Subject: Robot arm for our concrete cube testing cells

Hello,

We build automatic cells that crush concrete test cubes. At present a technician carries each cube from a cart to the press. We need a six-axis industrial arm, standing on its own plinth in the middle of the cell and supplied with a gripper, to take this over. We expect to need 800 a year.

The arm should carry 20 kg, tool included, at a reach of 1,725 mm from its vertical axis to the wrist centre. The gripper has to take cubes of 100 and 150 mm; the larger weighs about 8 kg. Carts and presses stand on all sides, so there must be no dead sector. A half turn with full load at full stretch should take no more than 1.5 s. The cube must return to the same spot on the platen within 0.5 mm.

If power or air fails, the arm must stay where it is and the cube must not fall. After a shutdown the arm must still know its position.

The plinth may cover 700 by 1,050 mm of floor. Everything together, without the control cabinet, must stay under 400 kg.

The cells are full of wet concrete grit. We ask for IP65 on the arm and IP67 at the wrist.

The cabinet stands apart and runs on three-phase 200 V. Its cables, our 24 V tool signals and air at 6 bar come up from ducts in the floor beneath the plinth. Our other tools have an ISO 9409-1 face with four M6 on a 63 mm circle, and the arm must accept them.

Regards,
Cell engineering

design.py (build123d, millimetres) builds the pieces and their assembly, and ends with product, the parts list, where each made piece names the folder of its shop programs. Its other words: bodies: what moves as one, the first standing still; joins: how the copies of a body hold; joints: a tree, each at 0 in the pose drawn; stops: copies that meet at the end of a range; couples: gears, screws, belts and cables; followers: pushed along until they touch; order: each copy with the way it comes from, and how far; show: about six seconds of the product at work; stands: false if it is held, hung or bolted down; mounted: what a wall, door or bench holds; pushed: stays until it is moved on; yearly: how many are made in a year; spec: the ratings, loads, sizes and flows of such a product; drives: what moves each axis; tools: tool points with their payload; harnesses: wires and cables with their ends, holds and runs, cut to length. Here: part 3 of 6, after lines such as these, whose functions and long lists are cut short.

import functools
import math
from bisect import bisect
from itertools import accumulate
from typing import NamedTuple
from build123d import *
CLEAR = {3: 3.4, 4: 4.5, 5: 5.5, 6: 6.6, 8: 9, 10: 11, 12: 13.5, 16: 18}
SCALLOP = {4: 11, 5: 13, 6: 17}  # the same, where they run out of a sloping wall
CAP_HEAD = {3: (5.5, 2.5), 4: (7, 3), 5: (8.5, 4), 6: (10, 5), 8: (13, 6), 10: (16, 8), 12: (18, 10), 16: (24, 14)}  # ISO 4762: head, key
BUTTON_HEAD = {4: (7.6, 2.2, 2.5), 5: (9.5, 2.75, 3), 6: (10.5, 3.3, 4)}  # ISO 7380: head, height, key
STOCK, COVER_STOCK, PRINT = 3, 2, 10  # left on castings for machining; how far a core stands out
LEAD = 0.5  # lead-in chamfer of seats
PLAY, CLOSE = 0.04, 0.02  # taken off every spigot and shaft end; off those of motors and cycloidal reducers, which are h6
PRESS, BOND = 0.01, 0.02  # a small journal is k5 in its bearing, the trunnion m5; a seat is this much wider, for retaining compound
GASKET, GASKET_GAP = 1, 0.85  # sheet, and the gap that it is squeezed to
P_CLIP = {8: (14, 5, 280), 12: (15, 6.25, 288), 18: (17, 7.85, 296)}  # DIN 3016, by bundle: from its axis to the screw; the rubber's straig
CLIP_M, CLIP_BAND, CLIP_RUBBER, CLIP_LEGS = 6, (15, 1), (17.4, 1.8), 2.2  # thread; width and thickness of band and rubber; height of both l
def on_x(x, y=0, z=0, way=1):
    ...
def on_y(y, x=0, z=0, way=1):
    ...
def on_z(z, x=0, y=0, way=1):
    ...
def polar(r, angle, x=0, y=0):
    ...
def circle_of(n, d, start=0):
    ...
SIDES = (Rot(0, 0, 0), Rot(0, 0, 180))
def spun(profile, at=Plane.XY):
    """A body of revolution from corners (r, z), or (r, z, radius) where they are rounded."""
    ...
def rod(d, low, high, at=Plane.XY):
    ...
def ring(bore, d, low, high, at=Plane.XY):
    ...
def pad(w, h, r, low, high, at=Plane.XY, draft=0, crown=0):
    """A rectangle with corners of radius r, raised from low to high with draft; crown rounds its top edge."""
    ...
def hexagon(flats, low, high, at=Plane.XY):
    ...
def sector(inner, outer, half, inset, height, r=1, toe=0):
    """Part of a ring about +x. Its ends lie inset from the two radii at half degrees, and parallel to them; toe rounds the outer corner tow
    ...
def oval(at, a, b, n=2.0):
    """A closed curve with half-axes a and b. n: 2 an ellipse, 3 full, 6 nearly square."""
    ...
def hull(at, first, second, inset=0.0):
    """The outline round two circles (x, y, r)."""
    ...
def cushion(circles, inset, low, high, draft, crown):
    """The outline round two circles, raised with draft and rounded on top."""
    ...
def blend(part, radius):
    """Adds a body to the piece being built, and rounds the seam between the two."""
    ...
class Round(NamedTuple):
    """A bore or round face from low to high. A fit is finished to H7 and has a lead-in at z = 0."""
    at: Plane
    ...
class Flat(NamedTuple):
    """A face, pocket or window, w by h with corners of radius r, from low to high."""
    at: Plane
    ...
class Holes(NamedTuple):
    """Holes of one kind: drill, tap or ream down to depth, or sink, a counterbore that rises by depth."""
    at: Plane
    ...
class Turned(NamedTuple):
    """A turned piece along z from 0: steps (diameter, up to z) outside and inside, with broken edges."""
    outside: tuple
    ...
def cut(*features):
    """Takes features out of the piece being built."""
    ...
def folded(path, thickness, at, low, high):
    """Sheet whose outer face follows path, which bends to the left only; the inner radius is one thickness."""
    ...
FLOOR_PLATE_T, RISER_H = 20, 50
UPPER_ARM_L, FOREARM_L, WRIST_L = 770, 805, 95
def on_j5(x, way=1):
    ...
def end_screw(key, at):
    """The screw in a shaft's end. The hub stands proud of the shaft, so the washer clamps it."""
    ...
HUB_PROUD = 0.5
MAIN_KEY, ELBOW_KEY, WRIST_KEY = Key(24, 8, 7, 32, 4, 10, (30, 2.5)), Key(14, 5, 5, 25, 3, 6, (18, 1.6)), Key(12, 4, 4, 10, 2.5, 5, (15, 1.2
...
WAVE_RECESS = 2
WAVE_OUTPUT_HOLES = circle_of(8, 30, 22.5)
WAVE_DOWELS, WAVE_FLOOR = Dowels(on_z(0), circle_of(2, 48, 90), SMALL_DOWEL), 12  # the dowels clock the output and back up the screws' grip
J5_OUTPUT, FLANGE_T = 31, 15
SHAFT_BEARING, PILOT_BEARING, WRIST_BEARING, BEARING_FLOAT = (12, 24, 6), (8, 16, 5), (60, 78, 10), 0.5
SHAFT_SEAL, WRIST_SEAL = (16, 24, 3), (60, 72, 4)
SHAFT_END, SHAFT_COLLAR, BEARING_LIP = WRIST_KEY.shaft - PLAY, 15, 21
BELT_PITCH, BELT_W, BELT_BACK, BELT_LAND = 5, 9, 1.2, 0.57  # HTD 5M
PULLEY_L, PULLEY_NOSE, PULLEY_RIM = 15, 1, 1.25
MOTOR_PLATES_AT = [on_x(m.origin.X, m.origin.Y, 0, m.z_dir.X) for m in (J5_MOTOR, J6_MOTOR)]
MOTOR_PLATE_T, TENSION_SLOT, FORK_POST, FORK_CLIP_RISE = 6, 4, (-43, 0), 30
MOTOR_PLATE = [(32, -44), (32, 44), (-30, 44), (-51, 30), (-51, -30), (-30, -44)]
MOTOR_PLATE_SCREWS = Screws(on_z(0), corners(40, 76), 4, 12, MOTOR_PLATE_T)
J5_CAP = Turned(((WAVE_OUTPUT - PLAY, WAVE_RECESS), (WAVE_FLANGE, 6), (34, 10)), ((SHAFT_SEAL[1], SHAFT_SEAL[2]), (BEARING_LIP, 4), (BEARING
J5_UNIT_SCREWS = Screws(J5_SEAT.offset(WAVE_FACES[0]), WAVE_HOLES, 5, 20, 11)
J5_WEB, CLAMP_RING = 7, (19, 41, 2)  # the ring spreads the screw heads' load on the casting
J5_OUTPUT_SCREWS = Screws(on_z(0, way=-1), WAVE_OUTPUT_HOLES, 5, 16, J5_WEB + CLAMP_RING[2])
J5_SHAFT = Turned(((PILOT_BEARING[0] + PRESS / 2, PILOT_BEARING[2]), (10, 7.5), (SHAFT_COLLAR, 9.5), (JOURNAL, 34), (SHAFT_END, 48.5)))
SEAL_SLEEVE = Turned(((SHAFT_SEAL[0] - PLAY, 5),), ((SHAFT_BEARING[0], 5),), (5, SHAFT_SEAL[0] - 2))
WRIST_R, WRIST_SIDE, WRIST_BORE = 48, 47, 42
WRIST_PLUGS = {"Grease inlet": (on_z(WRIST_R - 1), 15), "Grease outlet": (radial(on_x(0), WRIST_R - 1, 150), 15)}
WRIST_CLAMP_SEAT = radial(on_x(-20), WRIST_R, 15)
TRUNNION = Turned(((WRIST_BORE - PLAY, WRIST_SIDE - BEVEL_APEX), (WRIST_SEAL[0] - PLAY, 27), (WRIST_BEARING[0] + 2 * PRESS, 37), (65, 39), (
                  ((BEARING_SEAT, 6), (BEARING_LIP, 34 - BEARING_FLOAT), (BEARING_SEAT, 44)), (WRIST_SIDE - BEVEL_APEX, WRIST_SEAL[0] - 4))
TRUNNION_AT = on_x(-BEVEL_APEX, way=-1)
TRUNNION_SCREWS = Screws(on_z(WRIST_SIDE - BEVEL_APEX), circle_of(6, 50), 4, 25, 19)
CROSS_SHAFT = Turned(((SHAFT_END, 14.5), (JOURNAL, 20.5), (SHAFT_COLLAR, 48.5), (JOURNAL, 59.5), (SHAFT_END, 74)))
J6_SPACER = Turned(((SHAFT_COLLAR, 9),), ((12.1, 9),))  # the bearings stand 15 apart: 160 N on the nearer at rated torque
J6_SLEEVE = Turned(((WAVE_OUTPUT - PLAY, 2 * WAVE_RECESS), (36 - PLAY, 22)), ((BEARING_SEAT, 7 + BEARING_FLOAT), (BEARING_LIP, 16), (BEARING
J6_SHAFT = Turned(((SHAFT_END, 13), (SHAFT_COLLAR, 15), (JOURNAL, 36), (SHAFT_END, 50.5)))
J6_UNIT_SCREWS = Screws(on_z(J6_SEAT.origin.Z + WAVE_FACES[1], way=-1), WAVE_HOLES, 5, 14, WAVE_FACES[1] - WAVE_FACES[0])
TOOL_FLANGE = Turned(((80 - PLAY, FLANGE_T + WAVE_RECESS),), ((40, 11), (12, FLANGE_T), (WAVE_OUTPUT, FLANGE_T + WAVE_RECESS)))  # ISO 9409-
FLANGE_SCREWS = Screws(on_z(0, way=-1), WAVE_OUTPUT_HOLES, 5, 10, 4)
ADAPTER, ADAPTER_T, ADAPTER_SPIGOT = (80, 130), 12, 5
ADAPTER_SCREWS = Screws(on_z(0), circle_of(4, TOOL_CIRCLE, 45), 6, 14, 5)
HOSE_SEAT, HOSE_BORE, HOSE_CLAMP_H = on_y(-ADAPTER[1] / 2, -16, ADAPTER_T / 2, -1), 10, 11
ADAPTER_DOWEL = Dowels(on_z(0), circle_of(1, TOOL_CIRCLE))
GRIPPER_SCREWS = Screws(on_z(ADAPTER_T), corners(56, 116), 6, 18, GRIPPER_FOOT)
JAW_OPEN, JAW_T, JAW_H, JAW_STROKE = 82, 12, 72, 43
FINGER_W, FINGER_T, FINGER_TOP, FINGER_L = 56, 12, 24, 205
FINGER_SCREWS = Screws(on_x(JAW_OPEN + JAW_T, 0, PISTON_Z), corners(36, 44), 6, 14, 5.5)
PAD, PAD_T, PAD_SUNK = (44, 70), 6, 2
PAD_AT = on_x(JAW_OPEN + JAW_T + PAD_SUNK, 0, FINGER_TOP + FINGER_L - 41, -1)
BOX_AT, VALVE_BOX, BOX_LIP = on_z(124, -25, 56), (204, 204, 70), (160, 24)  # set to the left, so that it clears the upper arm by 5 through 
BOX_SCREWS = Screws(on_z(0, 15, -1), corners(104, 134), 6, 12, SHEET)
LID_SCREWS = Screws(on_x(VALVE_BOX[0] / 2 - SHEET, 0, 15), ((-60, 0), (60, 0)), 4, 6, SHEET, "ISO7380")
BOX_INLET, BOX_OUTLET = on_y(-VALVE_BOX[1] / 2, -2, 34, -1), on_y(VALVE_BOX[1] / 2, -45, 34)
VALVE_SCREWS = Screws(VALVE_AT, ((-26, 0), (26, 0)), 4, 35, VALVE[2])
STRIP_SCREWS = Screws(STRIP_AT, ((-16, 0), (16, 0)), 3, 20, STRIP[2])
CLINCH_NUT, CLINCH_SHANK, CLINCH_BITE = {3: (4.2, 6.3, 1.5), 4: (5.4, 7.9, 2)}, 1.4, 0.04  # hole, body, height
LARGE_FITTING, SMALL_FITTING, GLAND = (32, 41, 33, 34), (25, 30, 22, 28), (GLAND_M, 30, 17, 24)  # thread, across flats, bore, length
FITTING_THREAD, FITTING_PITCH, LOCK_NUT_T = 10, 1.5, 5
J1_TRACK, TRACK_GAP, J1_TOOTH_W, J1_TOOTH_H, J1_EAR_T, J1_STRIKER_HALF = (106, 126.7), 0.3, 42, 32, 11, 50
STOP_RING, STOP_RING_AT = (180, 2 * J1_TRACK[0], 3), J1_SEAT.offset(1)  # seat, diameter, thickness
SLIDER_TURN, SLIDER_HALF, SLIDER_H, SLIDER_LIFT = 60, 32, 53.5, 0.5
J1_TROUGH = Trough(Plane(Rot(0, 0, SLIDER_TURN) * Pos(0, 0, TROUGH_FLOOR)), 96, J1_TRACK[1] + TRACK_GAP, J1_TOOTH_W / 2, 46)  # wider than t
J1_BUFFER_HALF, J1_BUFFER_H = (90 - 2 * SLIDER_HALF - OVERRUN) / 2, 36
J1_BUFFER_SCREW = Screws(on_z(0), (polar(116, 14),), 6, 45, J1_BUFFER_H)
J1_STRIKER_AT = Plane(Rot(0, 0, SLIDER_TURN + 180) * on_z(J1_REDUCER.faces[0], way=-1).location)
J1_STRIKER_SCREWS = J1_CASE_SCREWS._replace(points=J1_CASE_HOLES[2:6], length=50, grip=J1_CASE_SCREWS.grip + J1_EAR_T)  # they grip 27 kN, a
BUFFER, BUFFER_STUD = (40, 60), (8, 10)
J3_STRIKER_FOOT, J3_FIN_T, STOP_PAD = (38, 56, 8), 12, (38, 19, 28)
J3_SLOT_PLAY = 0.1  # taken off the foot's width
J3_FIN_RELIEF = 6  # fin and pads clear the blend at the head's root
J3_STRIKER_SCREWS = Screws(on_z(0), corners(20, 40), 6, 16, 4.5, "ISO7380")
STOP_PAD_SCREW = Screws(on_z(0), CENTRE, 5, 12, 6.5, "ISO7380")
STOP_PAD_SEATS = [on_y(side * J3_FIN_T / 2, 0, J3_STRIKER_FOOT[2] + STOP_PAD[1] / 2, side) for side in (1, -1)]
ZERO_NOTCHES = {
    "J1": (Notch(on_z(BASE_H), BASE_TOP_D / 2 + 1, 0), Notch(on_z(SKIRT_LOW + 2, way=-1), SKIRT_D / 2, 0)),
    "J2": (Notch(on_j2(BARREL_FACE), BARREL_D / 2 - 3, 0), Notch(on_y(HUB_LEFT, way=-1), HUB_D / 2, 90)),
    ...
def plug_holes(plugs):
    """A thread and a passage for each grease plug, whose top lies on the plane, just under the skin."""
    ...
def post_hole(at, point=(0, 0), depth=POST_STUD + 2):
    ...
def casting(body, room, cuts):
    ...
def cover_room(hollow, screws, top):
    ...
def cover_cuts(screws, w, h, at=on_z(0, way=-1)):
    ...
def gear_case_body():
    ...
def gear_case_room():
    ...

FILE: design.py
GEAR_CASE_CUTS = {
    "Back": Flat(on_y(NOSE_FACE, NOSE_OFF, NOSE_OFF, -1), 2 * NOSE_HALF + 8, 2 * NOSE_HALF + 8),
    "Motor pilot": Round(on_y(NOSE_FACE, J4_MOTOR_X, J4_MOTOR_Z, -1), WRIST_MOTOR.pilot[0], -30, fit=True),
    "Motor screws": WRIST_MOTOR.screws.on(J4_MOTOR).tapped(through=J4_FLOOR - NOSE_FACE),
    "Screw holes": GEAR_CASE_SCREWS.clear(from_below=True),
    **GEAR_CASE_DOWELS.turned_over().hole_and_slot(),
    "Tube screws": J4_TUBE_SCREWS.clear(more=STOCK + 3),
    "Collar": Round(on_y(GEAR_CASE_END), GEAR_CASE_D + 4),
    "Flange seat": Round(J4_SEAT, J4_FLANGE[0] + 1, high=26),
    "Unit bore": Round(J4_SEAT, J4_BODY[0], -J4_BODY[1] - 0.5, fit=True),
    "Gear pocket": Round(on_y(J4_FLOOR), J4_GEAR_TEETH.tip + 5.5, high=24),
    "Tube seat": Round(J4_TUBE_SEAT, J4_TUBE_FLANGE[0] + 2),
    "Tube bore": Round(J4_TUBE_SEAT, J4_TUBE_PILOT[0], -J4_TUBE_PILOT[1] - 0.5, fit=True),
    "Unit screws": J4_UNIT_SCREWS.on(J4_SEAT).tapped(),
    "Counterbores": GEAR_CASE_SCREWS.sunk(40),
    **plug_holes(GEAR_CASE_PLUGS),
    "Zero notch": ZERO_NOTCHES["J4"][0],
}


def make_j4_gear_case():
    return casting(gear_case_body(), gear_case_room(), GEAR_CASE_CUTS)


def forearm_body():
    return spun([(0, ROOT_AT - STOCK), (ROOT_D / 2, ROOT_AT - STOCK), (ROOT_D / 2 - 0.5, 268, 16), (57, 305, 90), (NECK_D / 2 + 0.4, 385, 200), (NECK_D / 2, NECK_AT + STOCK), (0, NECK_AT + STOCK)], on_y(0))


def forearm_room():
    wall = NECK_AT - NECK_WALL - STOCK
    return spun([(0, ROOT_AT - PRINT), (ROOT_PILOT / 2 - STOCK - 1, ROOT_AT - PRINT), (ROOT_PILOT / 2 - STOCK, 268, 90), (49, 305, 90), (42, wall, 3), (NECK_BORE / 2 - STOCK, wall),
                 (NECK_BORE / 2 - STOCK - 1, NECK_AT + PRINT), (0, NECK_AT + PRINT)], on_y(0))

FOREARM_CUTS = {
    "Root face": Round(on_y(ROOT_AT, way=-1), ROOT_D + 6),
    "Root pilot": Round(on_y(ROOT_AT, way=-1), ROOT_PILOT, -4, fit=True),
    "Neck wall": Round(on_y(NECK_AT - NECK_WALL, way=-1), 78),
    "Root screws": ROOT_SCREWS.clear(from_below=True),
    "Root dowel": ROOT_DOWEL.above(),
    "Neck face": Round(on_y(NECK_AT), NECK_D + 6),
    "Neck bore": Round(on_y(NECK_AT), NECK_BORE, -NECK_WALL - 1, fit=True),
    "Neck screws": NECK_SCREWS.clear(from_below=True),
    **NECK_DOWELS.hole_and_slot(),
    "Scallops": ROOT_SCREWS.sunk(60, SCALLOP),
}


def make_forearm():
    return casting(forearm_body(), forearm_room(), FOREARM_CUTS)


def side_window(span, way, low, high, r, less=0):
    start, end, height = span
    return Flat(on_x(way * LEDGE, (start + end) / 2, 0, way), end - start - less, height - less, r, low, high)


@functools.cache
def fork_body():
    side = FORK_SIDE + STOCK
    with BuildPart() as fork:
        add(Solid.make_loft([hull(on_x(x), *FORK, inset) for x, inset in ((-side, 0.25), (0, -FORK_CROWN), (side, 0.25))]))
        blend(Solid.make_loft([oval(on_y(y), a, b, n) for y, a, b, n in ((NECK_AT - STOCK, NECK_D / 2, NECK_D / 2, 2), (430, 55, 51, 2.2), (470, 66, 55, 2.8), (510, 69, 56, 3.4))]), 20)
        add(pad(BRACKET_PAD[0] + 6, BRACKET_PAD[1] + 6, 10, -30, STOCK, BRACKET_SEAT, draft=5))
        with BuildSketch(on_z(0, 0, FORK_THROAT + 104)):  # the gap for the wrist, drafted both ways
            RectangleRounded(2 * FORK_GAP - 8, 200, 7)
        extrude(amount=70, both=True, taper=-1.5, mode=Mode.SUBTRACT)
    return fork.part


@functools.cache
def fork_room():
    w, h = MOTOR_BAY[0] / 2, MOTOR_BAY[1] / 2
    with BuildPart() as room:
        add(Solid.make_loft([oval(on_y(y), a, b, n) for y, a, b, n in ((NECK_AT - 2 * STOCK, NECK_BORE / 2, NECK_BORE / 2, 2), (418, NECK_BORE / 2 + 1, NECK_BORE / 2 + 1, 2),
                                                                      (434, 46, 43, 2.2), (490, w, h - 2, 3.2), (520, w, h + 1, 8), (FORK_THROAT - 9, w, h + 1, 8))], ruled=True))
        add(side_window(MOTOR_WINDOW, 1, -LEDGE - FORK_SIDE - 2 * STOCK, FORK_SIDE - LEDGE + 2 * STOCK, 11, less=2 * STOCK).solids())
        add(rod(WAVE_BODY - 2 * STOCK, -FORK_SIDE - PRINT, FORK_SIDE + PRINT, on_j5(0)))
    return room.part


def fork_side_cuts(name, way, plate, cover):
    return {
        f"{name} face": Flat(on_x(way * FORK_SIDE, cover.origin.Y, 0, way), FOREARM_L - FORK_REAR + 2 * FORK_R + 8, 2 * FORK_R + 8),
        f"{name} belt pocket": side_window(BELT_POCKET, way, 0, FORK_SIDE - LEDGE + 1, 22),
        f"{name} motor window": side_window(MOTOR_WINDOW, way, -22, 1, 7),
        f"{name} motor plate screws": MOTOR_PLATE_SCREWS.on(plate).tapped(through=11),
        f"{name} cover screws": BELT_COVER_SCREWS.on(cover).tapped(),
    }


WRIST_BEARING_AT = on_j5(-FORK_GAP - 6, -1)
FORK_CUTS = {
    **fork_side_cuts("Right", 1, MOTOR_PLATES_AT[0], BELT_COVERS_AT[0]),
    "J5 flange seat": Round(J5_UNIT_SCREWS.at, WAVE_FLANGE + 2, high=16),
    "J5 unit bore": Round(J5_UNIT_SCREWS.at, WAVE_BODY, -15, fit=True),
    "J5 unit screws": J5_UNIT_SCREWS.tapped(through=9),
    **fork_side_cuts("Left", -1, MOTOR_PLATES_AT[1], BELT_COVERS_AT[1]),
    "Bearing recess": Round(on_j5(-LEDGE, -1), WAVE_FLANGE + 2, high=11),
    "Bearing seat": Round(on_j5(-LEDGE, -1), WRIST_BEARING[1] + BOND, -LEDGE - WRIST_BEARING_AT.origin.X - BEARING_FLOAT, fit=True),  # the outer ring finds its own depth before the compound sets
    "Seal seat": Round(WRIST_BEARING_AT.offset(-BEARING_FLOAT), WRIST_SEAL[1], -11.5, fit=True),
    "Gap": Flat(on_z(0, 0, FORK_THROAT + 95), 2 * FORK_GAP, 190, 11, -FORK_R - FORK_CROWN - 0.5, FORK_R + FORK_CROWN + 1),
    "Bracket pad": Flat(BRACKET_SEAT, BRACKET_PAD[0] + 10, BRACKET_PAD[1] + 10),
    "Bracket screws": BRACKET_SCREWS.tapped(),
    "Neck face": Round(on_y(NECK_AT, way=-1), NECK_D + 8),
    "Neck screws": NECK_SCREWS.tapped(),
    "Neck dowels": NECK_DOWELS.above(),
    "Zero notch": ZERO_NOTCHES["J5"][0],
}


def make_wrist_fork():
    return casting(fork_body(), fork_room(), FORK_CUTS)


def belt_cover_body():
    return cushion(BELT_COVER, 0, -COVER_STOCK, BELT_COVER_H, 5, 13)


def belt_cover_room():
    return cover_room(cushion(BELT_COVER, COVER_WALL + 1, -PRINT, BELT_COVER_H - COVER_WALL, 3, 9), BELT_COVER_SCREWS, BELT_COVER_H)


BELT_COVER_CUTS = cover_cuts(BELT_COVER_SCREWS, FOREARM_L - FORK_REAR + 2 * FORK_R, 2 * FORK_R)


def make_belt_cover():
    return casting(belt_cover_body(), belt_cover_room(), BELT_COVER_CUTS)


@functools.cache
def wrist_body():
    side, nose = WRIST_SIDE + STOCK, J6_UNIT_SCREWS.at.origin.Z - STOCK
    with BuildPart() as wrist:
        add(spun([(0, -side), (WRIST_R, -side, 5), (WRIST_R, side, 5), (0, side)], on_x(0)))
        blend(spun([(0, 0), (WAVE_FLANGE / 2 + 1, 0), (WAVE_FLANGE / 2, nose), (0, nose)]), 5)
    return wrist.part


def wrist_room():
    end, gears, unit = WRIST_SIDE + PRINT, WRIST_BORE / 2 - STOCK, WAVE_BODY / 2 - STOCK
    with BuildPart() as room:
        add(spun([(0, -end), (gears, -end), (gears, 20, 3), (6, 20), (6, 36), (unit, 36, 3), (unit, end), (0, end)], on_x(0)))
        add(spun([(0, 0), (15.5, 0), (14, -end), (0, -end)]))
    return room.part


WRIST_CUTS = {
    "Right face": Flat(on_x(WRIST_SIDE), 110, 110, high=6),
    "J5 unit recess": Round(on_x(J5_OUTPUT + WAVE_RECESS), WAVE_BODY + 2, high=15),
    "J5 output pilot": Round(on_x(J5_OUTPUT + WAVE_RECESS), WAVE_OUTPUT, -WAVE_RECESS, fit=True),
    "J5 output screws": J5_OUTPUT_SCREWS.on(on_x(J5_OUTPUT)).clear(from_below=True),
    "J5 output dowel slot": WAVE_DOWELS.on(on_x(J5_OUTPUT)).slots(),
    "Left face": Flat(on_x(-WRIST_SIDE, way=-1), 110, 110, high=6),
    "Gear room": Round(on_x(-WRIST_SIDE, way=-1), WRIST_BORE, J5_WEB - J5_OUTPUT - WRIST_SIDE, fit=True),
    "Trunnion screws": TRUNNION_SCREWS.on(TRUNNION_AT).tapped(),
    "Nose face": Flat(J6_UNIT_SCREWS.at, 104, 104),
    "Sleeve pilot": Round(J6_UNIT_SCREWS.at, WAVE_OUTPUT, -WAVE_RECESS, fit=True),
    "Sleeve bore": Round(J6_UNIT_SCREWS.at.offset(-WAVE_RECESS), 36, -36, fit=True),
    "J6 unit screws": J6_UNIT_SCREWS.tapped(),
    **plug_holes(WRIST_PLUGS),
    "Hose clamp": post_hole(WRIST_CLAMP_SEAT, depth=HOLDER_STUD + 2),
    "Zero notch J5": ZERO_NOTCHES["J5"][1],
    "Zero notch J6": ZERO_NOTCHES["J6"][0],
}


def make_wrist_housing():
    return casting(wrist_body(), wrist_room(), WRIST_CUTS)


# ================================================================ turned pieces
def turned(profile, *features, key=None):
    with BuildPart() as piece:
        add(profile.solid())
        if key:
            add(key.way(profile.length), mode=Mode.SUBTRACT)
        cut(*features)
    return piece.part


def bolt_holes(screws, z, depth, way=1):
    """Clearance holes for a set of screws, drilled from the face at z."""
    return Holes(on_z(z, way=way), screws.points, CLEAR[screws.m], depth + 0.5)


def shaft_cuts(shaft, start=0):
    """A key seat for the hub at start and one for that at the far end, and a thread in each end that clamps a hub."""
    inset = WRIST_KEY.length / 2 + 2
    ends = {**({} if start else {"first": on_z(0, way=-1)}), "second": on_z(shaft.length)}
    return {"First key seat": WRIST_KEY.slot(start + inset), "Second key seat": WRIST_KEY.slot(shaft.length - inset),
            **{f"Thread in the {name} end": end_screw(WRIST_KEY, face).tapped() for name, face in ends.items()}}


J4_PINION = Turned(((J4_PINION_TEETH.tip, J4_PINION_TEETH.high),), ((WRIST_KEY.shaft, J4_PINION_TEETH.high),))
J1_GEAR_CUTS = {"Screw holes": bolt_holes(J1_GEAR_SCREWS, 0, J1_GEAR_SCREWS.grip, -1)}
J3_GEAR_CUTS = {"Screw holes": bolt_holes(J3_GEAR_SCREWS, 0, J3_GEAR_SCREWS.grip, -1)}
J4_GEAR_CUTS = {"Screw holes": J4_GEAR_SCREWS.clear(from_below=True)}
J1_TUBE_CUTS = {"Screw holes": bolt_holes(J1_TUBE_SCREWS, 0, TUBE_FLANGE_T, -1)}
J3_TUBE_CUTS = {"Screw holes": bolt_holes(J3_TUBE_SCREWS, 0, TUBE_FLANGE_T, -1)}
J4_TUBE_CUTS = {"Screws": J4_TUBE_SCREWS.within(on_y(NOSE_FACE)).tapped(through=J4_TUBE_FLANGE[1] - J4_TUBE_PILOT[1])}
FOREARM_HUB_CUTS = {"Output screws": J4_OUTPUT_SCREWS.on(J4_SEAT).within(FOREARM_HUB_AT).clear(), "Forearm screws": ROOT_SCREWS.within(FOREARM_HUB_AT).tapped(through=14),
                    "Forearm dowel": ROOT_DOWEL._replace(at=ROOT_SCREWS.within(FOREARM_HUB_AT).at).below(), "Zero notch": ZERO_NOTCHES["J4"][1]}
J5_CAP_CUTS = {"Screw holes": bolt_holes(J5_UNIT_SCREWS, 6, 4)}
TRUNNION_CUTS = {"Screw holes": TRUNNION_SCREWS.clear()}
J5_SHAFT_CUTS, J6_SHAFT_CUTS, CROSS_SHAFT_CUTS = shaft_cuts(J5_SHAFT, J5_SHAFT.outside[2][1]), shaft_cuts(J6_SHAFT), shaft_cuts(CROSS_SHAFT)
TOOL_FACE = on_z(0, way=-1)
TOOL_FLANGE_CUTS = {"Output screws": FLANGE_SCREWS.on(on_z(FLANGE_T)).clear(),
                    "Tool threads": ADAPTER_SCREWS.on(TOOL_FACE).tapped(), "Tool dowel": ADAPTER_DOWEL.on(TOOL_FACE).below(),
                    "Output dowel slot": WAVE_DOWELS.on(on_z(FLANGE_T)).slots(), "Zero notch": ZERO_NOTCHES["J6"][1]}


def make_riser():
    return turned(RISER)


def make_j1_cable_tube():
    return turned(J1_TUBE, *J1_TUBE_CUTS.values())


def make_j1_centre_gear():
    return turned(J1_GEAR, J1_GEAR_TEETH, *J1_GEAR_CUTS.values())


def make_j1_pinion():
    return turned(J1_PINION, J1_PINION_TEETH, key=MAIN_KEY)


def make_j3_cable_tube():
    return turned(J3_TUBE, *J3_TUBE_CUTS.values())


def make_j3_centre_gear():
    return turned(J3_GEAR, J3_GEAR_TEETH, *J3_GEAR_CUTS.values())


def make_j3_pinion():
    return turned(J3_PINION, J3_PINION_TEETH, key=ELBOW_KEY)


def make_j4_cable_tube():
    return turned(J4_TUBE, *J4_TUBE_CUTS.values())


def make_j4_gear():
    return turned(J4_GEAR, J4_GEAR_TEETH, *J4_GEAR_CUTS.values())


def make_j4_pinion():
    return turned(J4_PINION, J4_PINION_TEETH, key=WRIST_KEY)


def make_forearm_hub():
    return turned(FOREARM_HUB, *FOREARM_HUB_CUTS.values())


def make_j5_bearing_cap():
    return turned(J5_CAP, *J5_CAP_CUTS.values())


def make_j5_shaft():
    return turned(J5_SHAFT, *J5_SHAFT_CUTS.values())


def make_trunnion():
    return turned(TRUNNION, *TRUNNION_CUTS.values())


def make_cross_shaft():
    return turned(CROSS_SHAFT, *CROSS_SHAFT_CUTS.values())


def make_seal_sleeve():
    return turned(SEAL_SLEEVE)


def make_j6_shaft_spacer():
    return turned(J6_SPACER)


def make_j6_bearing_sleeve():
    return turned(J6_SLEEVE)


def make_j6_shaft():
    return turned(J6_SHAFT, *J6_SHAFT_CUTS.values())


def make_tool_flange():
    return turned(TOOL_FLANGE, *TOOL_FLANGE_CUTS.values())


def make_liner_mouth():
    return turned(LINER_MOUTH)


def liner(d, wall, length):
    with BuildPart() as tube:
        with BuildSketch():
            Circle(d / 2)
            Circle(d / 2 - wall, mode=Mode.SUBTRACT)
        extrude(amount=length)
    return tube.part


def make_large_liner():
    return liner(*J1_LINER)


def make_small_liner():
    return liner(*LINER)


# ================================================================ milled pieces
J3_PLATE_TOP = J3_PLATE_T + 3
J3_PLATE_CUTS = {
    "Spigot": Round(on_z(J3_PLATE_T), 150, high=J3_PLATE_TOP - J3_PLATE_T, spigot=J3_PLATE_SPIGOT - CLOSE),
    "Shaft way": Round(on_z(J3_PLATE_TOP), J3_PLATE_BORE, -J3_PLATE_TOP - 0.5),
    "Screw holes": J3_PLATE_SCREWS.clear(from_below=True),
    "Motor pilot": Round(on_z(0, way=-1), ELBOW_MOTOR.pilot[0], -ELBOW_MOTOR.pilot[1] - 0.5, fit=True),
    "Motor screws": Holes(on_z(J3_PLATE_T), ELBOW_MOTOR.screws.points, ELBOW_MOTOR.screws.m, J3_PLATE_T + 1.7, "tap"),
}
ADAPTER_CUTS = {
    "Spigot": Round(TOOL_FACE, 150, high=ADAPTER_SPIGOT, spigot=TOOL_FLANGE.inside[0][0] - PLAY),
    "Flange screws": ADAPTER_SCREWS.clear(from_below=True),
    "Dowel": ADAPTER_DOWEL.above(),
    "Gripper screws": Holes(TOOL_FACE, GRIPPER_SCREWS.points, GRIPPER_SCREWS.m, ADAPTER_T + 2.1, "tap"),
    "Counterbores": ADAPTER_SCREWS.sunk(ADAPTER_T),
    "Hose clamp": post_hole(HOSE_SEAT, depth=HOLDER_STUD + 2),
}
FINGER_AT = Plane((JAW_OPEN + JAW_T, 0, FINGER_TOP + FINGER_L / 2), x_dir=(0, 0, 1), z_dir=(1, 0, 0))
FINGER_CUTS = {
    "Pad pocket": Flat(Plane(FINGER_AT.location.inverse() * PAD_AT.location), PAD[0] + 0.4, PAD[1] + 0.4, 7, high=PAD_SUNK + 1),
    "Screw holes": FINGER_SCREWS.within(FINGER_AT).clear(from_below=True),
    "Counterbores": FINGER_SCREWS.within(FINGER_AT).sunk(FINGER_T),
}
J1_STRIKER_CUTS = {
    **{f"Ear {k}": Flat(on_z(J1_EAR_T, 99, side * (J1_TOOTH_W / 2 + 40)), 76, 80, high=J1_TOOTH_H) for k, side in enumerate((1, -1), 1)},
    "Screw holes": J1_STRIKER_SCREWS.within(J1_STRIKER_AT).clear()._replace(depth=J1_EAR_T + 0.5),
}
J1_BUFFER_CUTS = {"Screw hole": J1_BUFFER_SCREW.clear()}
J3_STRIKER_CUTS = {
    **{f"Pad seat {k}": Flat(on_z(J3_STRIKER_FOOT[2], 0, side * (J3_FIN_T / 2 + 19)), J3_STRIKER_FOOT[0] + 24, 38, high=STOP_PAD[1] + 1) for k, side in enumerate((1, -1), 1)},
    "Relief": Flat(on_z(J3_STRIKER_FOOT[2] + STOP_PAD[1] - J3_FIN_RELIEF, J3_FIN_RELIEF - J3_STRIKER_FOOT[0] / 2 - 15), 30, 38, high=J3_FIN_RELIEF + 1),
    "Counterbores": J3_STRIKER_SCREWS.sunk(J3_STRIKER_FOOT[2]),
    "Screw holes": J3_STRIKER_SCREWS.clear(),
    "Pad thread": STOP_PAD_SCREW.on(STOP_PAD_SEATS[0]).tapped(through=J3_FIN_T),
}
STOP_PAD_CUTS = {"Counterbore": STOP_PAD_SCREW.sunk(STOP_PAD[2]), "Screw hole": STOP_PAD_SCREW.clear()}


def j1_striker_blank():
    return sector(J1_TRACK[0] + 1, J1_REDUCER.flange / 2 - 0.2, J1_STRIKER_HALF, 0, J1_TOOTH_H, r=3)  # the rim seal slips over it


def j1_buffer_blank():
    return sector(*J1_TRACK, J1_BUFFER_HALF, -J1_TOOTH_W / 2, J1_BUFFER_H, toe=J1_TROUGH.r)


def j3_striker_blank():
    length, width, foot = J3_STRIKER_FOOT
    return pad(length, width - J3_SLOT_PLAY, 0.5, 0, foot + STOP_PAD[1])


def stop_pad_blank():
    with BuildPart() as blank:
        with BuildSketch():
            Rectangle(*STOP_PAD[:2])
            chamfer(vertices().group_by(Axis.X)[0], J3_FIN_RELIEF)
            fillet(vertices(), 1)
        extrude(amount=STOP_PAD[2])
    return blank.part.solid()


def make_j1_stop_slider():
    with BuildPart() as slider:
        add(sector(*J1_TRACK, SLIDER_HALF, J1_TOOTH_W / 2, SLIDER_H))
    return slider.part


def make_j1_buffer():
    with BuildPart() as buffer:
        add(j1_buffer_blank())
        cut(*J1_BUFFER_CUTS.values())
    return buffer.part


def make_stop_pad():
    with BuildPart() as block:
        add(stop_pad_blank())
        cut(*STOP_PAD_CUTS.values())
    return block.part


def make_j1_striker():
    with BuildPart() as striker:
        add(j1_striker_blank())
        cut(*J1_STRIKER_CUTS.values())
    return striker.part


def make_j3_striker():
    with BuildPart() as striker:
        add(j3_striker_blank())
        cut(*J3_STRIKER_CUTS.values())
    return striker.part


def j3_plate_blank():
    with BuildPart() as plate:
        with BuildSketch():
            Polygon(*J3_PLATE, align=None)
            fillet(vertices(), 4)
        extrude(amount=J3_PLATE_TOP)
    return plate.part


def adapter_blank():
    return pad(*ADAPTER, 6, -ADAPTER_SPIGOT, ADAPTER_T)


def finger_blank():
    return pad(FINGER_L, FINGER_W, 5, 0, FINGER_T)


def make_j3_motor_plate():
    with BuildPart() as plate:
        add(j3_plate_blank())
        cut(*J3_PLATE_CUTS.values())
    return plate.part


def make_gripper_adapter():
    with BuildPart() as adapter:
        add(adapter_blank())
        cut(*ADAPTER_CUTS.values())
    return adapter.part


def make_finger():
    with BuildPart() as finger:
        add(finger_blank())
        cut(*FINGER_CUTS.values())
    return finger.part


# ================================================================ pieces of sheet and plate
FLOOR_PLATE_THREADS = [FOOT_SCREWS._replace(at=on_z(FLOOR_PLATE_T, 0, -PLINTH_MIDDLE)).tapped(through=FLOOR_PLATE_T),
                       *[CLADDING_SCREWS.on(Plane(side)).tapped() for side in SIDES], EARTH_SCREW.on(EARTH_FLOOR).tapped()]
CONNECTOR_PLATE_DRILLED = [SOCKET_SCREWS.within(PLATE_BACK).tapped(through=PLATE_T), BASE_ANGLE_SCREWS.on(BASE_ANGLE).tapped(through=PLATE_T),
                           Holes(on_z(PLATE_T, 0, BOARD_UP), BOARD_SCREWS.points, 3, PLATE_T + 1.5, "tap"),
                           EARTH_SCREW._replace(at=on_z(PLATE_T), points=(EARTH_INSIDE, EARTH_OUTSIDE)).tapped(through=PLATE_T),
                           bolt_holes(PLATE_SCREWS, PLATE_T, PLATE_T)]
MOTOR_PLATE_THREADS = [WRIST_MOTOR.screws.tapped(through=MOTOR_PLATE_T), post_hole(on_z(MOTOR_PLATE_T), FORK_POST)]
BRACKET_THREADS = [post_hole(on_z(PLATE_T), GUIDE_AT)]
ANGLE_SEATS = [on_y(0, 0, z) for z in ANGLE_CLIPS]
ANGLE_DRILLED = [ANGLE_SCREWS.clear(from_below=True), *[CLIP_SCREW.on(seat).tapped(through=ANGLE_T) for seat in ANGLE_SEATS]]
J2_RING_DRILLED = [bolt_holes(J2_REDUCER.carrier_screws, CARRIER_RING_T, CARRIER_RING_T)]
J3_RING_DRILLED = [bolt_holes(J3_REDUCER.carrier_screws, CARRIER_RING_T, CARRIER_RING_T), post_hole(on_z(CARRIER_RING_T), HEAD_POST)]

TRAY_NUT_HOLES = [Holes(group.at, group.points, CLINCH_NUT[group.m][0], SHEET + 0.5) for group in (STRIP_SCREWS, VALVE_SCREWS, *[LID_SCREWS.on(Plane(side)) for side in SIDES])]
PLINTH_PATH = [(PLINTH_L / 2, FLOOR_GAP), (PLINTH_L / 2, PLINTH_EDGE), (PLINTH_L / 2 - PLINTH_BEVEL, PLINTH_H),
               (PLINTH_BEVEL - PLINTH_L / 2, PLINTH_H), (-PLINTH_L / 2, PLINTH_EDGE), (-PLINTH_L / 2, FLOOR_GAP)]


def make_floor_plate():
    with BuildPart() as plate:
        with BuildSketch():
            RectangleRounded(*FLOOR_PLATE, 10)
            with Locations(*ANCHORS):
                Circle(ANCHOR_D / 2, mode=Mode.SUBTRACT)
            with Locations((PLINTH_INLET.origin.X, PLINTH_INLET.origin.Y - PLINTH_MIDDLE)):  # the tool lines rise here from a duct in the floor
                Circle(FLOOR_DUCT / 2, mode=Mode.SUBTRACT)
            with Locations((0, CABLE_DUCT_Y - PLINTH_MIDDLE)):  # the controller's two cables rise here; they are plugged in with the left cladding off
                RectangleRounded(*CABLE_DUCT, 25, mode=Mode.SUBTRACT)
        extrude(amount=FLOOR_PLATE_T)
        cut(*FLOOR_PLATE_THREADS)
    return plate.part


def cladding_top(low, high):
    """Half of the cladding's top, cut out round the base's neck, connector box and inlet tower."""
    with BuildPart() as top:
        add(folded(PLINTH_PATH, CLADDING_T, on_x(0, PLINTH_MIDDLE), low, high))
        with BuildSketch(on_z(PLINTH_H)):
            Circle(BASE_D / 2)
            with Locations((0, BOX_REAR + 64)):
                RectangleRounded(BOX_W - 2, 140, 12)
            with Locations((0, TOWER_Y - 20)):
                RectangleRounded(TOWER - 2, TOWER + 38, 12)
        extrude(amount=-CLADDING_T, mode=Mode.SUBTRACT)
    return top.part


def make_left_cladding_top():
    return cladding_top(-FLOOR_PLATE[0] / 2, -SEAM / 2)


def make_right_cladding_top():
    with BuildPart() as top:
        add(cladding_top(SEAM / 2, FLOOR_PLATE[0] / 2))
        with BuildSketch(on_z(PLINTH_H)):
            with Locations((PLINTH_INLET.origin.X, PLINTH_INLET.origin.Y)):
                Circle(LARGE_FITTING[0] / 2 + 0.25)
            with Locations(*[(PLINTH_CLAMPS.at.origin.X, y) for _, y in PLINTH_CLAMPS.points]):
                Circle(PLINTH_CLAMPS.d / 2)
        extrude(amount=-CLADDING_T, mode=Mode.SUBTRACT)
    return top.part


def make_cladding_side():
    with BuildPart() as side:
        with BuildSketch():
            Polygon(*PLINTH_PATH, align=None)
            fillet(vertices().sort_by(Axis.Y)[2:], 2 * CLADDING_T)
            with Locations(*[(x, CLADDING_SCREWS.at.origin.Z) for x, _ in CLADDING_SCREWS.points]):
                Circle(CLEAR[6] / 2, mode=Mode.SUBTRACT)
        extrude(amount=CLADDING_T)
    return side.part


def make_bottom_plate():
    """Closes the base from below; the foot screws clamp it."""
    with BuildPart() as plate:
        with BuildSketch():
            RectangleRounded(FOOT, FOOT, 27)
            with Locations((0, BOX_REAR / 2 - 3)):
                RectangleRounded(BOX_W, 6 - BOX_REAR, 14)
            with Locations((0, TOWER_Y)):
                RectangleRounded(TOWER, TOWER, 10)
            with Locations(*FOOT_SCREWS.points):
                Circle(CLEAR[16] / 2, mode=Mode.SUBTRACT)
        extrude(amount=SHEET)
    return plate.part


def make_connector_plate():
    with BuildPart() as plate:
        with BuildSketch():
            RectangleRounded(*CONNECTOR_PLATE, 6)
            with Locations(*SOCKETS):
                Circle(SOCKET_D / 2 + 0.25, mode=Mode.SUBTRACT)
        extrude(amount=PLATE_T)
        cut(*CONNECTOR_PLATE_DRILLED)
    return plate.part


def make_connector_gasket():
    with BuildPart() as gasket:
        with BuildSketch():
            RectangleRounded(*CONNECTOR_PLATE, 6)
            RectangleRounded(*CONNECTOR_WINDOW, 11, mode=Mode.SUBTRACT)
            with Locations(*PLATE_SCREWS.points):
                Circle(CLEAR[4] / 2, mode=Mode.SUBTRACT)
        extrude(amount=GASKET)
    return gasket.part


def cover_gasket(outer, inner, screws, eye):
    """A flat gasket between two outlines, widened round each screw."""
    with BuildPart() as window:
        extrude(Face(inner), amount=GASKET, dir=(0, 0, 1))
        with Locations(*screws.points):
            Hole(eye / 2)
    with BuildPart() as gasket:
        extrude(Face(outer), amount=GASKET, dir=(0, 0, 1))
        add(window.part, mode=Mode.SUBTRACT)
        with Locations(*screws.points):
            Hole(CLEAR[screws.m] / 2)
    return gasket.part


def make_ear_gasket():
    return cover_gasket(hull(Plane.XY, *EAR, 0.3), hull(Plane.XY, *EAR, EAR_WALL), EAR_COVER_SCREWS, 13)


def make_head_gasket():
    return cover_gasket(Wire.make_circle(HEAD_COVER_D / 2 - 0.3), Wire.make_circle(HEAD_COVER_D / 2 - 7), HEAD_COVER_SCREWS, 14)


def make_dome_gasket():
    a, b, n = RIM_OVAL
    return cover_gasket(oval(Plane.XY, a - 0.5, b - 0.5, n), oval(Plane.XY, a - 8, b - 8, n), DOME_SCREWS, 13)


def make_belt_cover_gasket():
    return cover_gasket(hull(Plane.XY, *BELT_COVER, 0.2), hull(Plane.XY, *BELT_COVER, 7), BELT_COVER_SCREWS, 11)


def make_motor_plate():
    with BuildPart() as plate:
        with BuildSketch():
            Polygon(*MOTOR_PLATE, align=None)
            fillet(vertices(), 3)
            Circle(WRIST_MOTOR.pilot[0] / 2 + 0.15, mode=Mode.SUBTRACT)
            with Locations(*MOTOR_PLATE_SCREWS.points):  # slots that tension the belt
                SlotCenterToCenter(TENSION_SLOT, CLEAR[4], mode=Mode.SUBTRACT)
        extrude(amount=MOTOR_PLATE_T)
        cut(*MOTOR_PLATE_THREADS)
    return plate.part


def make_j5_clamp_ring():
    bore, d, t = CLAMP_RING
    with BuildPart() as plate:
        with BuildSketch():
            Circle(d / 2)
            Circle(bore / 2, mode=Mode.SUBTRACT)
            with Locations(*WAVE_OUTPUT_HOLES):
                Circle(CLEAR[J5_OUTPUT_SCREWS.m] / 2, mode=Mode.SUBTRACT)
        extrude(amount=t)
    return plate.part


def carrier_ring(unit, *holes):
    circle = unit.carrier_set[3]
    with BuildPart() as hoop:
        with BuildSketch():
            Circle((circle + CARRIER_RING_W) / 2)
            Circle((circle - CARRIER_RING_W) / 2, mode=Mode.SUBTRACT)
        extrude(amount=CARRIER_RING_T)
        cut(*holes)
    return hoop.part


def make_j2_clamp_ring():
    return carrier_ring(J2_REDUCER, *J2_RING_DRILLED)


def make_j3_clamp_ring():
    return carrier_ring(J3_REDUCER, *J3_RING_DRILLED)


def make_clip_bracket():
    with BuildPart() as bracket:
        add(folded([(-ANGLE_FOOT, 0), (0, 0), (0, ANGLE_LEG)], ANGLE_T, on_x(0), -ANGLE_W / 2, ANGLE_W / 2))
        fillet(edges().filter_by(Axis.Y).group_by(Axis.Z)[-1] + edges().filter_by(Axis.Z).group_by(Axis.Y)[0], 4)
        cut(*ANGLE_DRILLED)
    return bracket.part


def make_j1_stop_ring():
    with BuildPart() as hoop:
        with BuildSketch():
            Circle(STOP_RING[1] / 2)
            Circle(STOP_RING[0] / 2 + 0.25, mode=Mode.SUBTRACT)
        extrude(amount=STOP_RING[2])
    return hoop.part


def make_plug_guard():
    with BuildPart() as guard:
        add(folded([(-GUARD_H, GUARD_LEG), (-GUARD_H, 0), (-19, 0)], GUARD_T, on_x(0), -GUARD_W / 2, GUARD_W / 2))
        with BuildSketch():
            with Locations(*GUARD_SCREWS.points):
                Circle(CLEAR[5] / 2)
        extrude(amount=GUARD_T, mode=Mode.SUBTRACT)
        add(rod(GUARD_EYE, 0, GUARD_T, on_y(-GUARD_H, 0, GUARD_LEG - 14)), mode=Mode.SUBTRACT)
    return guard.part


def make_conduit_bracket():
    with BuildPart() as bracket:
        with BuildSketch():
            with Locations((0, (BRACKET_L - BRACKET_PAD[1]) / 2)):
                RectangleRounded(BRACKET_PAD[0] + 4, BRACKET_L, 8)
            with Locations(*BRACKET_SCREWS.points):
                Circle(CLEAR[6] / 2, mode=Mode.SUBTRACT)
        extrude(amount=PLATE_T)
        cut(*BRACKET_THREADS)
    return bracket.part


def make_valve_box_tray():
    x, y, h = VALVE_BOX[0] / 2 - SHEET, VALVE_BOX[1] / 2, VALVE_BOX[2] - SHEET - 0.3
    with BuildPart() as tray:
        add(folded([(-y, h), (-y, 0), (y, 0), (y, h)], SHEET, on_x(0), 0.3 - x, x - 0.3))
        fillet(edges().filter_by(Axis.Y).group_by(Axis.Z)[-1], 3)
        with Locations((x, 0), (-x, 0)):  # relief for the lips
            Box(12, BOX_LIP[0] + 5, 10, mode=Mode.SUBTRACT)
        add([side * folded([(x - 6, 0), (x, 0), (x, BOX_LIP[1])], SHEET, on_y(0, way=-1), -BOX_LIP[0] / 2, BOX_LIP[0] / 2) for side in SIDES])
        add([rod(LARGE_FITTING[0] + 0.5, -SHEET, 0, BOX_INLET), rod(SMALL_FITTING[0] + 0.5, -SHEET, 0, BOX_OUTLET)], mode=Mode.SUBTRACT)
        cut(BOX_SCREWS.clear(), *TRAY_NUT_HOLES)
    return tray.part


def make_valve_box_lid():
    x, y, h = VALVE_BOX[0] / 2, VALVE_BOX[1] / 2, VALVE_BOX[2]
    with BuildPart() as lid:
        add(folded([(x, 0), (x, h), (-x, h), (-x, 0)], SHEET, on_y(0, way=-1), -y, y))
        cut(*[LID_SCREWS.on(Plane(side)).clear() for side in SIDES])
    return lid.part


def make_battery_board():
    with BuildPart() as board:
        with BuildSketch():
            RectangleRounded(*BOARD, BOARD_CORNER)
            with Locations(*BOARD_SCREWS.points):
                Circle(BOARD_HOLE_D / 2, mode=Mode.SUBTRACT)
        extrude(amount=BOARD_T)
    return board.part


# ================================================================ bought parts
@functools.cache
def make_screw(standard, m, length):
    with BuildPart() as screw:
        shank = [(0, -length), (0.4 * m, -length), (m / 2, 0.1 * m - length), (m / 2, 0)]
        if standard == "ISO4762":
            (d, key), h = CAP_HEAD[m], m
            add(spun([*shank, (d / 2, 0), (d / 2, 0.9 * h), (d / 2 - 0.1 * h, h), (0, h)]))
        else:
            d, h, key = BUTTON_HEAD[m]
            add(spun([*shank, (d / 2, 0), (d / 2, 0.15 * h), (0.45 * d, 0.4 * h), (0.21 * d, h), (0, h)]))
        add(hexagon(key, 0.45 * h, h), mode=Mode.SUBTRACT)
    return screw.part


def revolved(profile):
    with BuildPart() as part:
        add(spun(profile))
    return part.part


def make_dowel(d, length):
    r = d / 2
    return revolved([(0, 0), (r - 0.6, 0), (r, 0.6), (r, length - 0.6), (r - 0.6, length), (0, length)])


def make_key(key):
    with BuildPart() as part:
        with BuildSketch():
            SlotOverall(key.length, key.w)
        extrude(amount=key.h)
    return part.part


def make_end_washer(key):
    (d, t), bore = key.washer, CLEAR[key.screw] - 0.2
    return revolved([(bore / 2, 0), (d / 2, 0), (d / 2, t), (bore / 2, t)])


def make_flat_ring(bore, d, t):
    return revolved([(bore / 2, 0), (d / 2, 0), (d / 2, t), (bore / 2, t)])


def make_bearing_ring(size, outer):
    bore, d, w = size
    split = bore / 2 + 0.158 * (d - bore)
    if outer:
        return revolved([(split + 0.1, 0), (d / 2 - 0.3, 0), (d / 2, 0.3), (d / 2, w - 0.3), (d / 2 - 0.3, w), (split + 0.1, w)])
    return revolved([(bore / 2, 0), (split, 0), (split, w), (bore / 2, w)])


def make_lip_seal(size):
    """A rotary shaft seal, its open side toward +z."""
    bore, d, w = size
    shape = [(0.93, 0), (1, 0.1), (1, 0.9), (0.93, 1), (0.72, 1), (0.72, 0.28), (0.3, 0.28), (0.3, 0.95), (0.2, 0.95), (0, 0.72), (0.18, 0.28), (0.2, 0)]
    return revolved([(bore / 2 + a * (d - bore) / 2, b * w) for a, b in shape])


def make_o_ring(bore):
    with BuildPart() as part:
        Torus((bore + CORD) / 2, CORD / 2)
    return part.part


def make_grease_plug():
    with BuildPart() as plug:
        add(spun([(0, -PLUG_L), (PLUG_M / 2 - 0.6, -PLUG_L), (PLUG_M / 2, 0.6 - PLUG_L), (PLUG_M / 2, 0), (0, 0)]))
        add(hexagon(5, -4, 0), mode=Mode.SUBTRACT)
    return plug.part


def make_post(m, flats, length, stud):
    with BuildPart() as post:
        add([hexagon(flats, 0, length), rod(m, -stud, 0)])
        add(rod(m, length - 2 * m, length), mode=Mode.SUBTRACT)
    return post.part


def clip_eye(d):
    """Where a clip's bundle lies, along y; its screw stands on the origin."""
    return -P_CLIP[d][0], 0, d / 2 + CLIP_RUBBER[1] + CLIP_BAND[1]


def make_clip_band(d):
    (w, t), (x, _, z) = CLIP_BAND, clip_eye(d)
    r, bend, upper = z - t / 2, 2 * t, CLIP_LEGS - t / 2
    fall = math.degrees(math.asin((z - upper - bend) / (r + bend)))
    knee = polar(r + bend, fall, x)[0]
    with BuildPart() as band:
        with BuildLine(Plane.XZ) as path:
            Line((w / 2, t / 2), (x, t / 2))
            CenterArc((x, z), r, -90, -270 - fall)
            CenterArc((knee, upper + bend), bend, 180 - fall, 90 + fall)
            Line((knee, upper), (w / 2, upper))
        with BuildSketch(on_x(w / 2, 0, t / 2, -1)):
            Rectangle(w, t)
        sweep(path=path.line)
        add(rod(CLIP_M + 0.4, 0, CLIP_LEGS), mode=Mode.SUBTRACT)
        fillet(edges().filter_by(Axis.Z).group_by(Axis.X)[-1], 0.4 * w)
    return band.part


def make_clip_rubber(d):
    """A channel that grips the band's edges; the screw presses its lips flat."""
    (w, t), (wide, thick), (x, _, z), (_, run, arc), lip = CLIP_BAND, CLIP_RUBBER, clip_eye(d), P_CLIP[d], 0.8
    with BuildPart() as rubber:
        with BuildSketch(on_x(x)) as channel:
            with Locations((0, (t + thick - lip) / 2)):
                Rectangle(wide, t + thick + lip)
            with Locations((0, t / 2)):
                Rectangle(w + 0.1, t + 0.1, mode=Mode.SUBTRACT)
            with Locations((0, -lip / 2)):
                Rectangle(w - 4, lip, mode=Mode.SUBTRACT)
        extrude(amount=run)
        revolve(channel.sketch, Axis((x, 0, z), (0, 1, 0)), arc)
        split(bisect_by=Plane.XY)
    return rubber.part


def make_stopper():
    d, h = STOPPER
    return revolved([(0, -h), (d / 2 - 0.8, -h), (d / 2, 2 - h), (d / 2, 0), (0, 0)])


def make_buffer():
    (d, h), (m, stud) = BUFFER, BUFFER_STUD
    return revolved([(0, -stud), (m / 2, -stud), (m / 2, 0), (d / 2, 0), (d / 2, h, 3), (0, h)])


def make_cell_holder():
    m, depth, cap, h = CELL_HOLDER
    with BuildPart() as holder:
        add(spun([(0, -depth), (m / 2 - 1, -depth), (m / 2 - 1, -FITTING_THREAD), (m / 2, -FITTING_THREAD), (m / 2, 0), (cap / 2, 0), (cap / 2, 3), (cap / 2 - 2, 3), (cap / 2 - 2, h, 1.5), (0, h)]))
        add(pad(14, 2, 0, h - 2, h), mode=Mode.SUBTRACT)  # coin slot in the cap
    return holder.part


def make_eye_bolt():  # DIN 580 M12
    with BuildPart() as bolt:
        add(spun([(0, -20.5), (6, -20.5), (6, 0), (15, 0), (15, 4), (9, 10), (0, 10)]))
        with Locations(Plane.XZ.offset(0) * Pos(0, 26)):
            Torus(21, 6, mode=Mode.ADD)
        add(ring(12, 40, -5, 0), mode=Mode.SUBTRACT)
    return bolt.part


def make_motor_stator(motor):
    """Flange, wound stator in its housing, rear shield and power socket."""
    end, key, socket = motor.ends[0], motor.key, motor.power_socket
    with BuildPart() as stator:
        with BuildSketch():
            RectangleRounded(motor.square, motor.square, motor.square / 12)
            with Locations(*motor.screws.points):
                Circle(CLEAR[motor.screws.m] / 2, mode=Mode.SUBTRACT)
        extrude(amount=-motor.flange)
        with BuildSketch():
            Rectangle(motor.body, motor.body)
            across = motor.circle - CAP_HEAD[motor.screws.m][0] - 1.5  # the corners are cut back for the screws
            Rectangle(across, across, rotation=45, mode=Mode.INTERSECT)
        extrude(amount=-end)
        add(rod(motor.pilot[0] - CLOSE, 0, motor.pilot[1]))
        chamfer(edges().group_by(Axis.Z)[-1], LEAD)
        add(pad(motor.square / 5, motor.square / 5, 2, -motor.square / 10, 0, socket))
        add(pad(0.4 * motor.body, end / 2, 2, 0, 0.5, on_y(motor.body / 2, 0, -(end + motor.flange) / 2)))  # rating plate
        add([rod(key.shaft + 3.1, -end, motor.pilot[1]), rod(0.55 * motor.body + 1, 10 - end, -motor.flange - 2)], mode=Mode.SUBTRACT)
    return stator.part


def make_motor_rotor(motor):
    """Shaft and magnet drum; the tail runs through the brake to the encoder."""
    r, drum, tail = motor.key.shaft / 2, 0.275 * motor.body, -motor.ends[1] - 4
    end = r - CLOSE / 2
    with BuildPart() as rotor:
        add(spun([(0, tail), (r + 1.5, tail), (r + 1.5, 10.5 - motor.ends[0]), (drum, 10.5 - motor.ends[0]), (drum, -motor.flange - 2.5), (r + 1.5, -motor.flange - 2.5),
                  (r + 1.5, motor.shoulder), (end, motor.shoulder), (end, motor.reach - LEAD), (end - LEAD, motor.reach), (0, motor.reach)]))
        cut(motor.key.slot(motor.key_z), motor.end_screw)
    return rotor.part


def make_motor_brake(motor):
    r, bore = motor.rounds[0] / 2, motor.key.shaft / 2 + 1.6
    return revolved([(bore, -motor.ends[1]), (r, -motor.ends[1], motor.square / 25), (r, -motor.ends[0]), (bore, -motor.ends[0])])


def make_motor_encoder(motor):
    r, (_, start, end) = motor.rounds[1] / 2, motor.ends
    with BuildPart() as encoder:
        add(spun([(0, -end), (r, -end, motor.square / 25), (r, -start), (0, -start)]))
        add(pad(motor.square / 6, motor.square / 6, 2, -motor.body / 3, 0, motor.encoder_socket))
        add(rod(motor.key.shaft + 3.2, -start - 5, -start), mode=Mode.SUBTRACT)
    return encoder.part


def make_reducer_case(unit):
    """The pin ring, with its flange and the seats of both main bearings."""
    (low, high), r = unit.faces, (unit.body - CLOSE) / 2
    with BuildPart() as case:
        add(spun([(unit.carrier / 2 + 0.1, CASE_GAP), (r, CASE_GAP), (r, low), (unit.flange / 2, low), (unit.flange / 2, high), (r, high),
                  (r, unit.length - 1), (r - 1, unit.length), (unit.carrier / 2 + 0.1, unit.length)]))
        add([ring(unit.carrier, unit.carrier + 2 * MAIN_BEARING_H, z, z + MAIN_BEARING_W) for z in unit.bearings], mode=Mode.SUBTRACT)
        add(ring(unit.body - 2 * GROOVE_DEPTH, unit.body, -GROOVE_W / 2, GROOVE_W / 2, on_z(high + CASE_RING_AT)), mode=Mode.SUBTRACT)
        cut(unit.case_screws.clear())
    return case.part


def make_reducer_carrier(unit):
    r, mean = (unit.carrier - PLAY) / 2, unit.face_ring + CORD
    with BuildPart() as carrier:
        add(spun([(unit.bore / 2, 0), (r - LEAD, 0), (r, LEAD), (r, unit.length - 1), (unit.hub / 2 + 0.05, unit.length - 1),
                  (unit.hub / 2 + 0.05, unit.faces[0] - 0.2), (unit.bore / 2, unit.faces[0] - 0.2)]))
        add(rod(unit.hub + 2 * INPUT_BEARING + 0.1, -0.05, INPUT_BEARING + 0.05, on_z(unit.length - 16)), mode=Mode.SUBTRACT)
        add(ring(mean - GROOVE_W, mean + GROOVE_W, 0, GROOVE_DEPTH), mode=Mode.SUBTRACT)
        crank = (unit.carrier - unit.hub) / 2 - 4
        add([ring(crank / 2, crank, -6, 0, on_z(unit.length, *p)) for p in circle_of(3, (unit.carrier + unit.hub) / 2)], mode=Mode.SUBTRACT)  # ends of the three cranks
        cut(unit.carrier_screws, unit.dowel.above())
    return carrier.part


def make_main_bearing(unit):
    r = unit.carrier / 2
    return revolved([(r + 0.02, 0), (r + MAIN_BEARING_H, 0, 1), (r + MAIN_BEARING_H, MAIN_BEARING_W, 1), (r + 0.02, MAIN_BEARING_W)])


def make_hollow_input(unit, hub, screws):
    """The hollow sun gear, with a flange for the centre gear."""
    (flange, face, spigot), bore = hub, unit.bore / 2 - 1
    with BuildPart() as gear:
        add(spun([(bore, unit.faces[0]), (unit.hub / 2, unit.faces[0]), (unit.hub / 2, unit.length), (flange / 2, unit.length), (flange / 2, face),
                  ((spigot - CLOSE) / 2, face), ((spigot - CLOSE) / 2, face + 4), (bore, face + 4)]))
        add(ring(unit.hub - 1, unit.hub + 2 * INPUT_BEARING, 0, INPUT_BEARING, on_z(unit.length - 16)))  # its bearing in the carrier
        cut(screws.on(on_z(face)))
    return gear.part


def make_j2_input():
    """The input gear, bored for the motor's shaft; z runs from the motor's shoulder."""
    depth = MAIN_MOTOR.reach - MAIN_MOTOR.shoulder + 2
    with BuildPart() as gear:
        add(Turned(((J2_REDUCER.hub - 1, J2_INPUT_L),), ((MAIN_KEY.shaft, depth), (CLEAR[10], J2_INPUT_L))).solid())
        add(MAIN_KEY.way(depth - 1), mode=Mode.SUBTRACT)
    return gear.part


def make_j4_reducer_housing():
    with BuildPart() as case:
        add(rod(J4_BODY[0] - PLAY, -J4_BODY[1], J4_OUTPUT[1] - 3))
        chamfer(edges().filter_by(GeomType.CIRCLE), 0.8)
        add(rod(J4_FLANGE[0], 0, J4_FLANGE[1]))
        add([rod(J4_OUTPUT[0] + 0.2, 2, J4_OUTPUT[1]), rod(J4_SHAFT[1] + 0.2, -J4_BODY[1], 2)], mode=Mode.SUBTRACT)
        cut(J4_UNIT_SCREWS.clear())
    return case.part


def make_j4_reducer_output():
    with BuildPart() as output:
        add(ring(J4_SHAFT[1] + 0.9, J4_OUTPUT[0] - PLAY, 2.3, J4_OUTPUT[1]))
        cut(J4_OUTPUT_SCREWS)
    return output.part


def make_j4_reducer_input():
    with BuildPart() as shaft:
        add([ring(*J4_SHAFT, -J4_INPUT[1], J4_OUTPUT[1] + 1), ring(J4_SHAFT[0], J4_INPUT[0] - PLAY, -J4_INPUT[1], -J4_BODY[1] - 0.4)])
        cut(J4_GEAR_SCREWS.on(J4_GEAR_AT))
    return shaft.part


def make_wave_housing():
    """Circular spline and outer ring of the crossed roller bearing."""
    (low, high), r, bore = WAVE_FACES, (WAVE_BODY - PLAY) / 2, WAVE_OUTPUT / 2
    with BuildPart() as case:
        add(spun([(bore + 0.05, 3), (r - LEAD, 3), (r, 3 + LEAD), (r, low), (WAVE_FLANGE / 2, low), (WAVE_FLANGE / 2, high), (bore, high), (bore, high - WAVE_RECESS),
                  (bore - 2, high - WAVE_RECESS), (bore - 2, 15), (bore + 0.05, 15)]))
        cut(bolt_holes(J6_UNIT_SCREWS, high, high - low))
    return case.part


def make_wave_output():
    """Inner ring of the bearing, and the flexspline's cup with a seat for the input shaft's pilot bearing."""
    r = (WAVE_OUTPUT - PLAY) / 2
    with BuildPart() as output:
        add(spun([(0, 0), (r - 0.3, 0), (r, 0.3), (r, 14.8), (25.8, 14.8), (25.8, WAVE_GENERATOR[1]), (25, WAVE_GENERATOR[1]), (25, WAVE_FLOOR), (0, WAVE_FLOOR)]))
        cut(J5_OUTPUT_SCREWS, WAVE_DOWELS.above(), Round(on_z(WAVE_FLOOR), PILOT_BEARING[1] + BOND, -PILOT_BEARING[2] - BEARING_FLOAT, fit=True))
    return output.part


def make_wave_generator():
    length = WAVE_GENERATOR[1] - WAVE_GENERATOR[0] + HUB_PROUD
    return turned(Turned(((24, 4), (49.8, length)), ((WRIST_KEY.shaft, length),)), key=WRIST_KEY)


def pitch_radius(teeth):
    return teeth * BELT_PITCH / (2 * math.pi)


def make_pulley(teeth):
    """A flanged HTD pulley with a groove and the keyway on +x."""
    tip = pitch_radius(teeth) - BELT_LAND
    with BuildPart() as pulley:
        with BuildSketch(on_z(PULLEY_NOSE)):
            Circle(tip)
            with PolarLocations(tip, teeth):
                SlotOverall(4.4, 3.3, mode=Mode.SUBTRACT)
        extrude(amount=PULLEY_L - PULLEY_NOSE)
        add([rod(SHAFT_COLLAR + 0.5, 0, PULLEY_NOSE), *[rod(2 * tip + 5, z, z + PULLEY_RIM) for z in (PULLEY_NOSE, PULLEY_L - PULLEY_RIM)]])
        add([rod(WRIST_KEY.shaft, 0, PULLEY_L), WRIST_KEY.way(PULLEY_L)], mode=Mode.SUBTRACT)
    return pulley.part
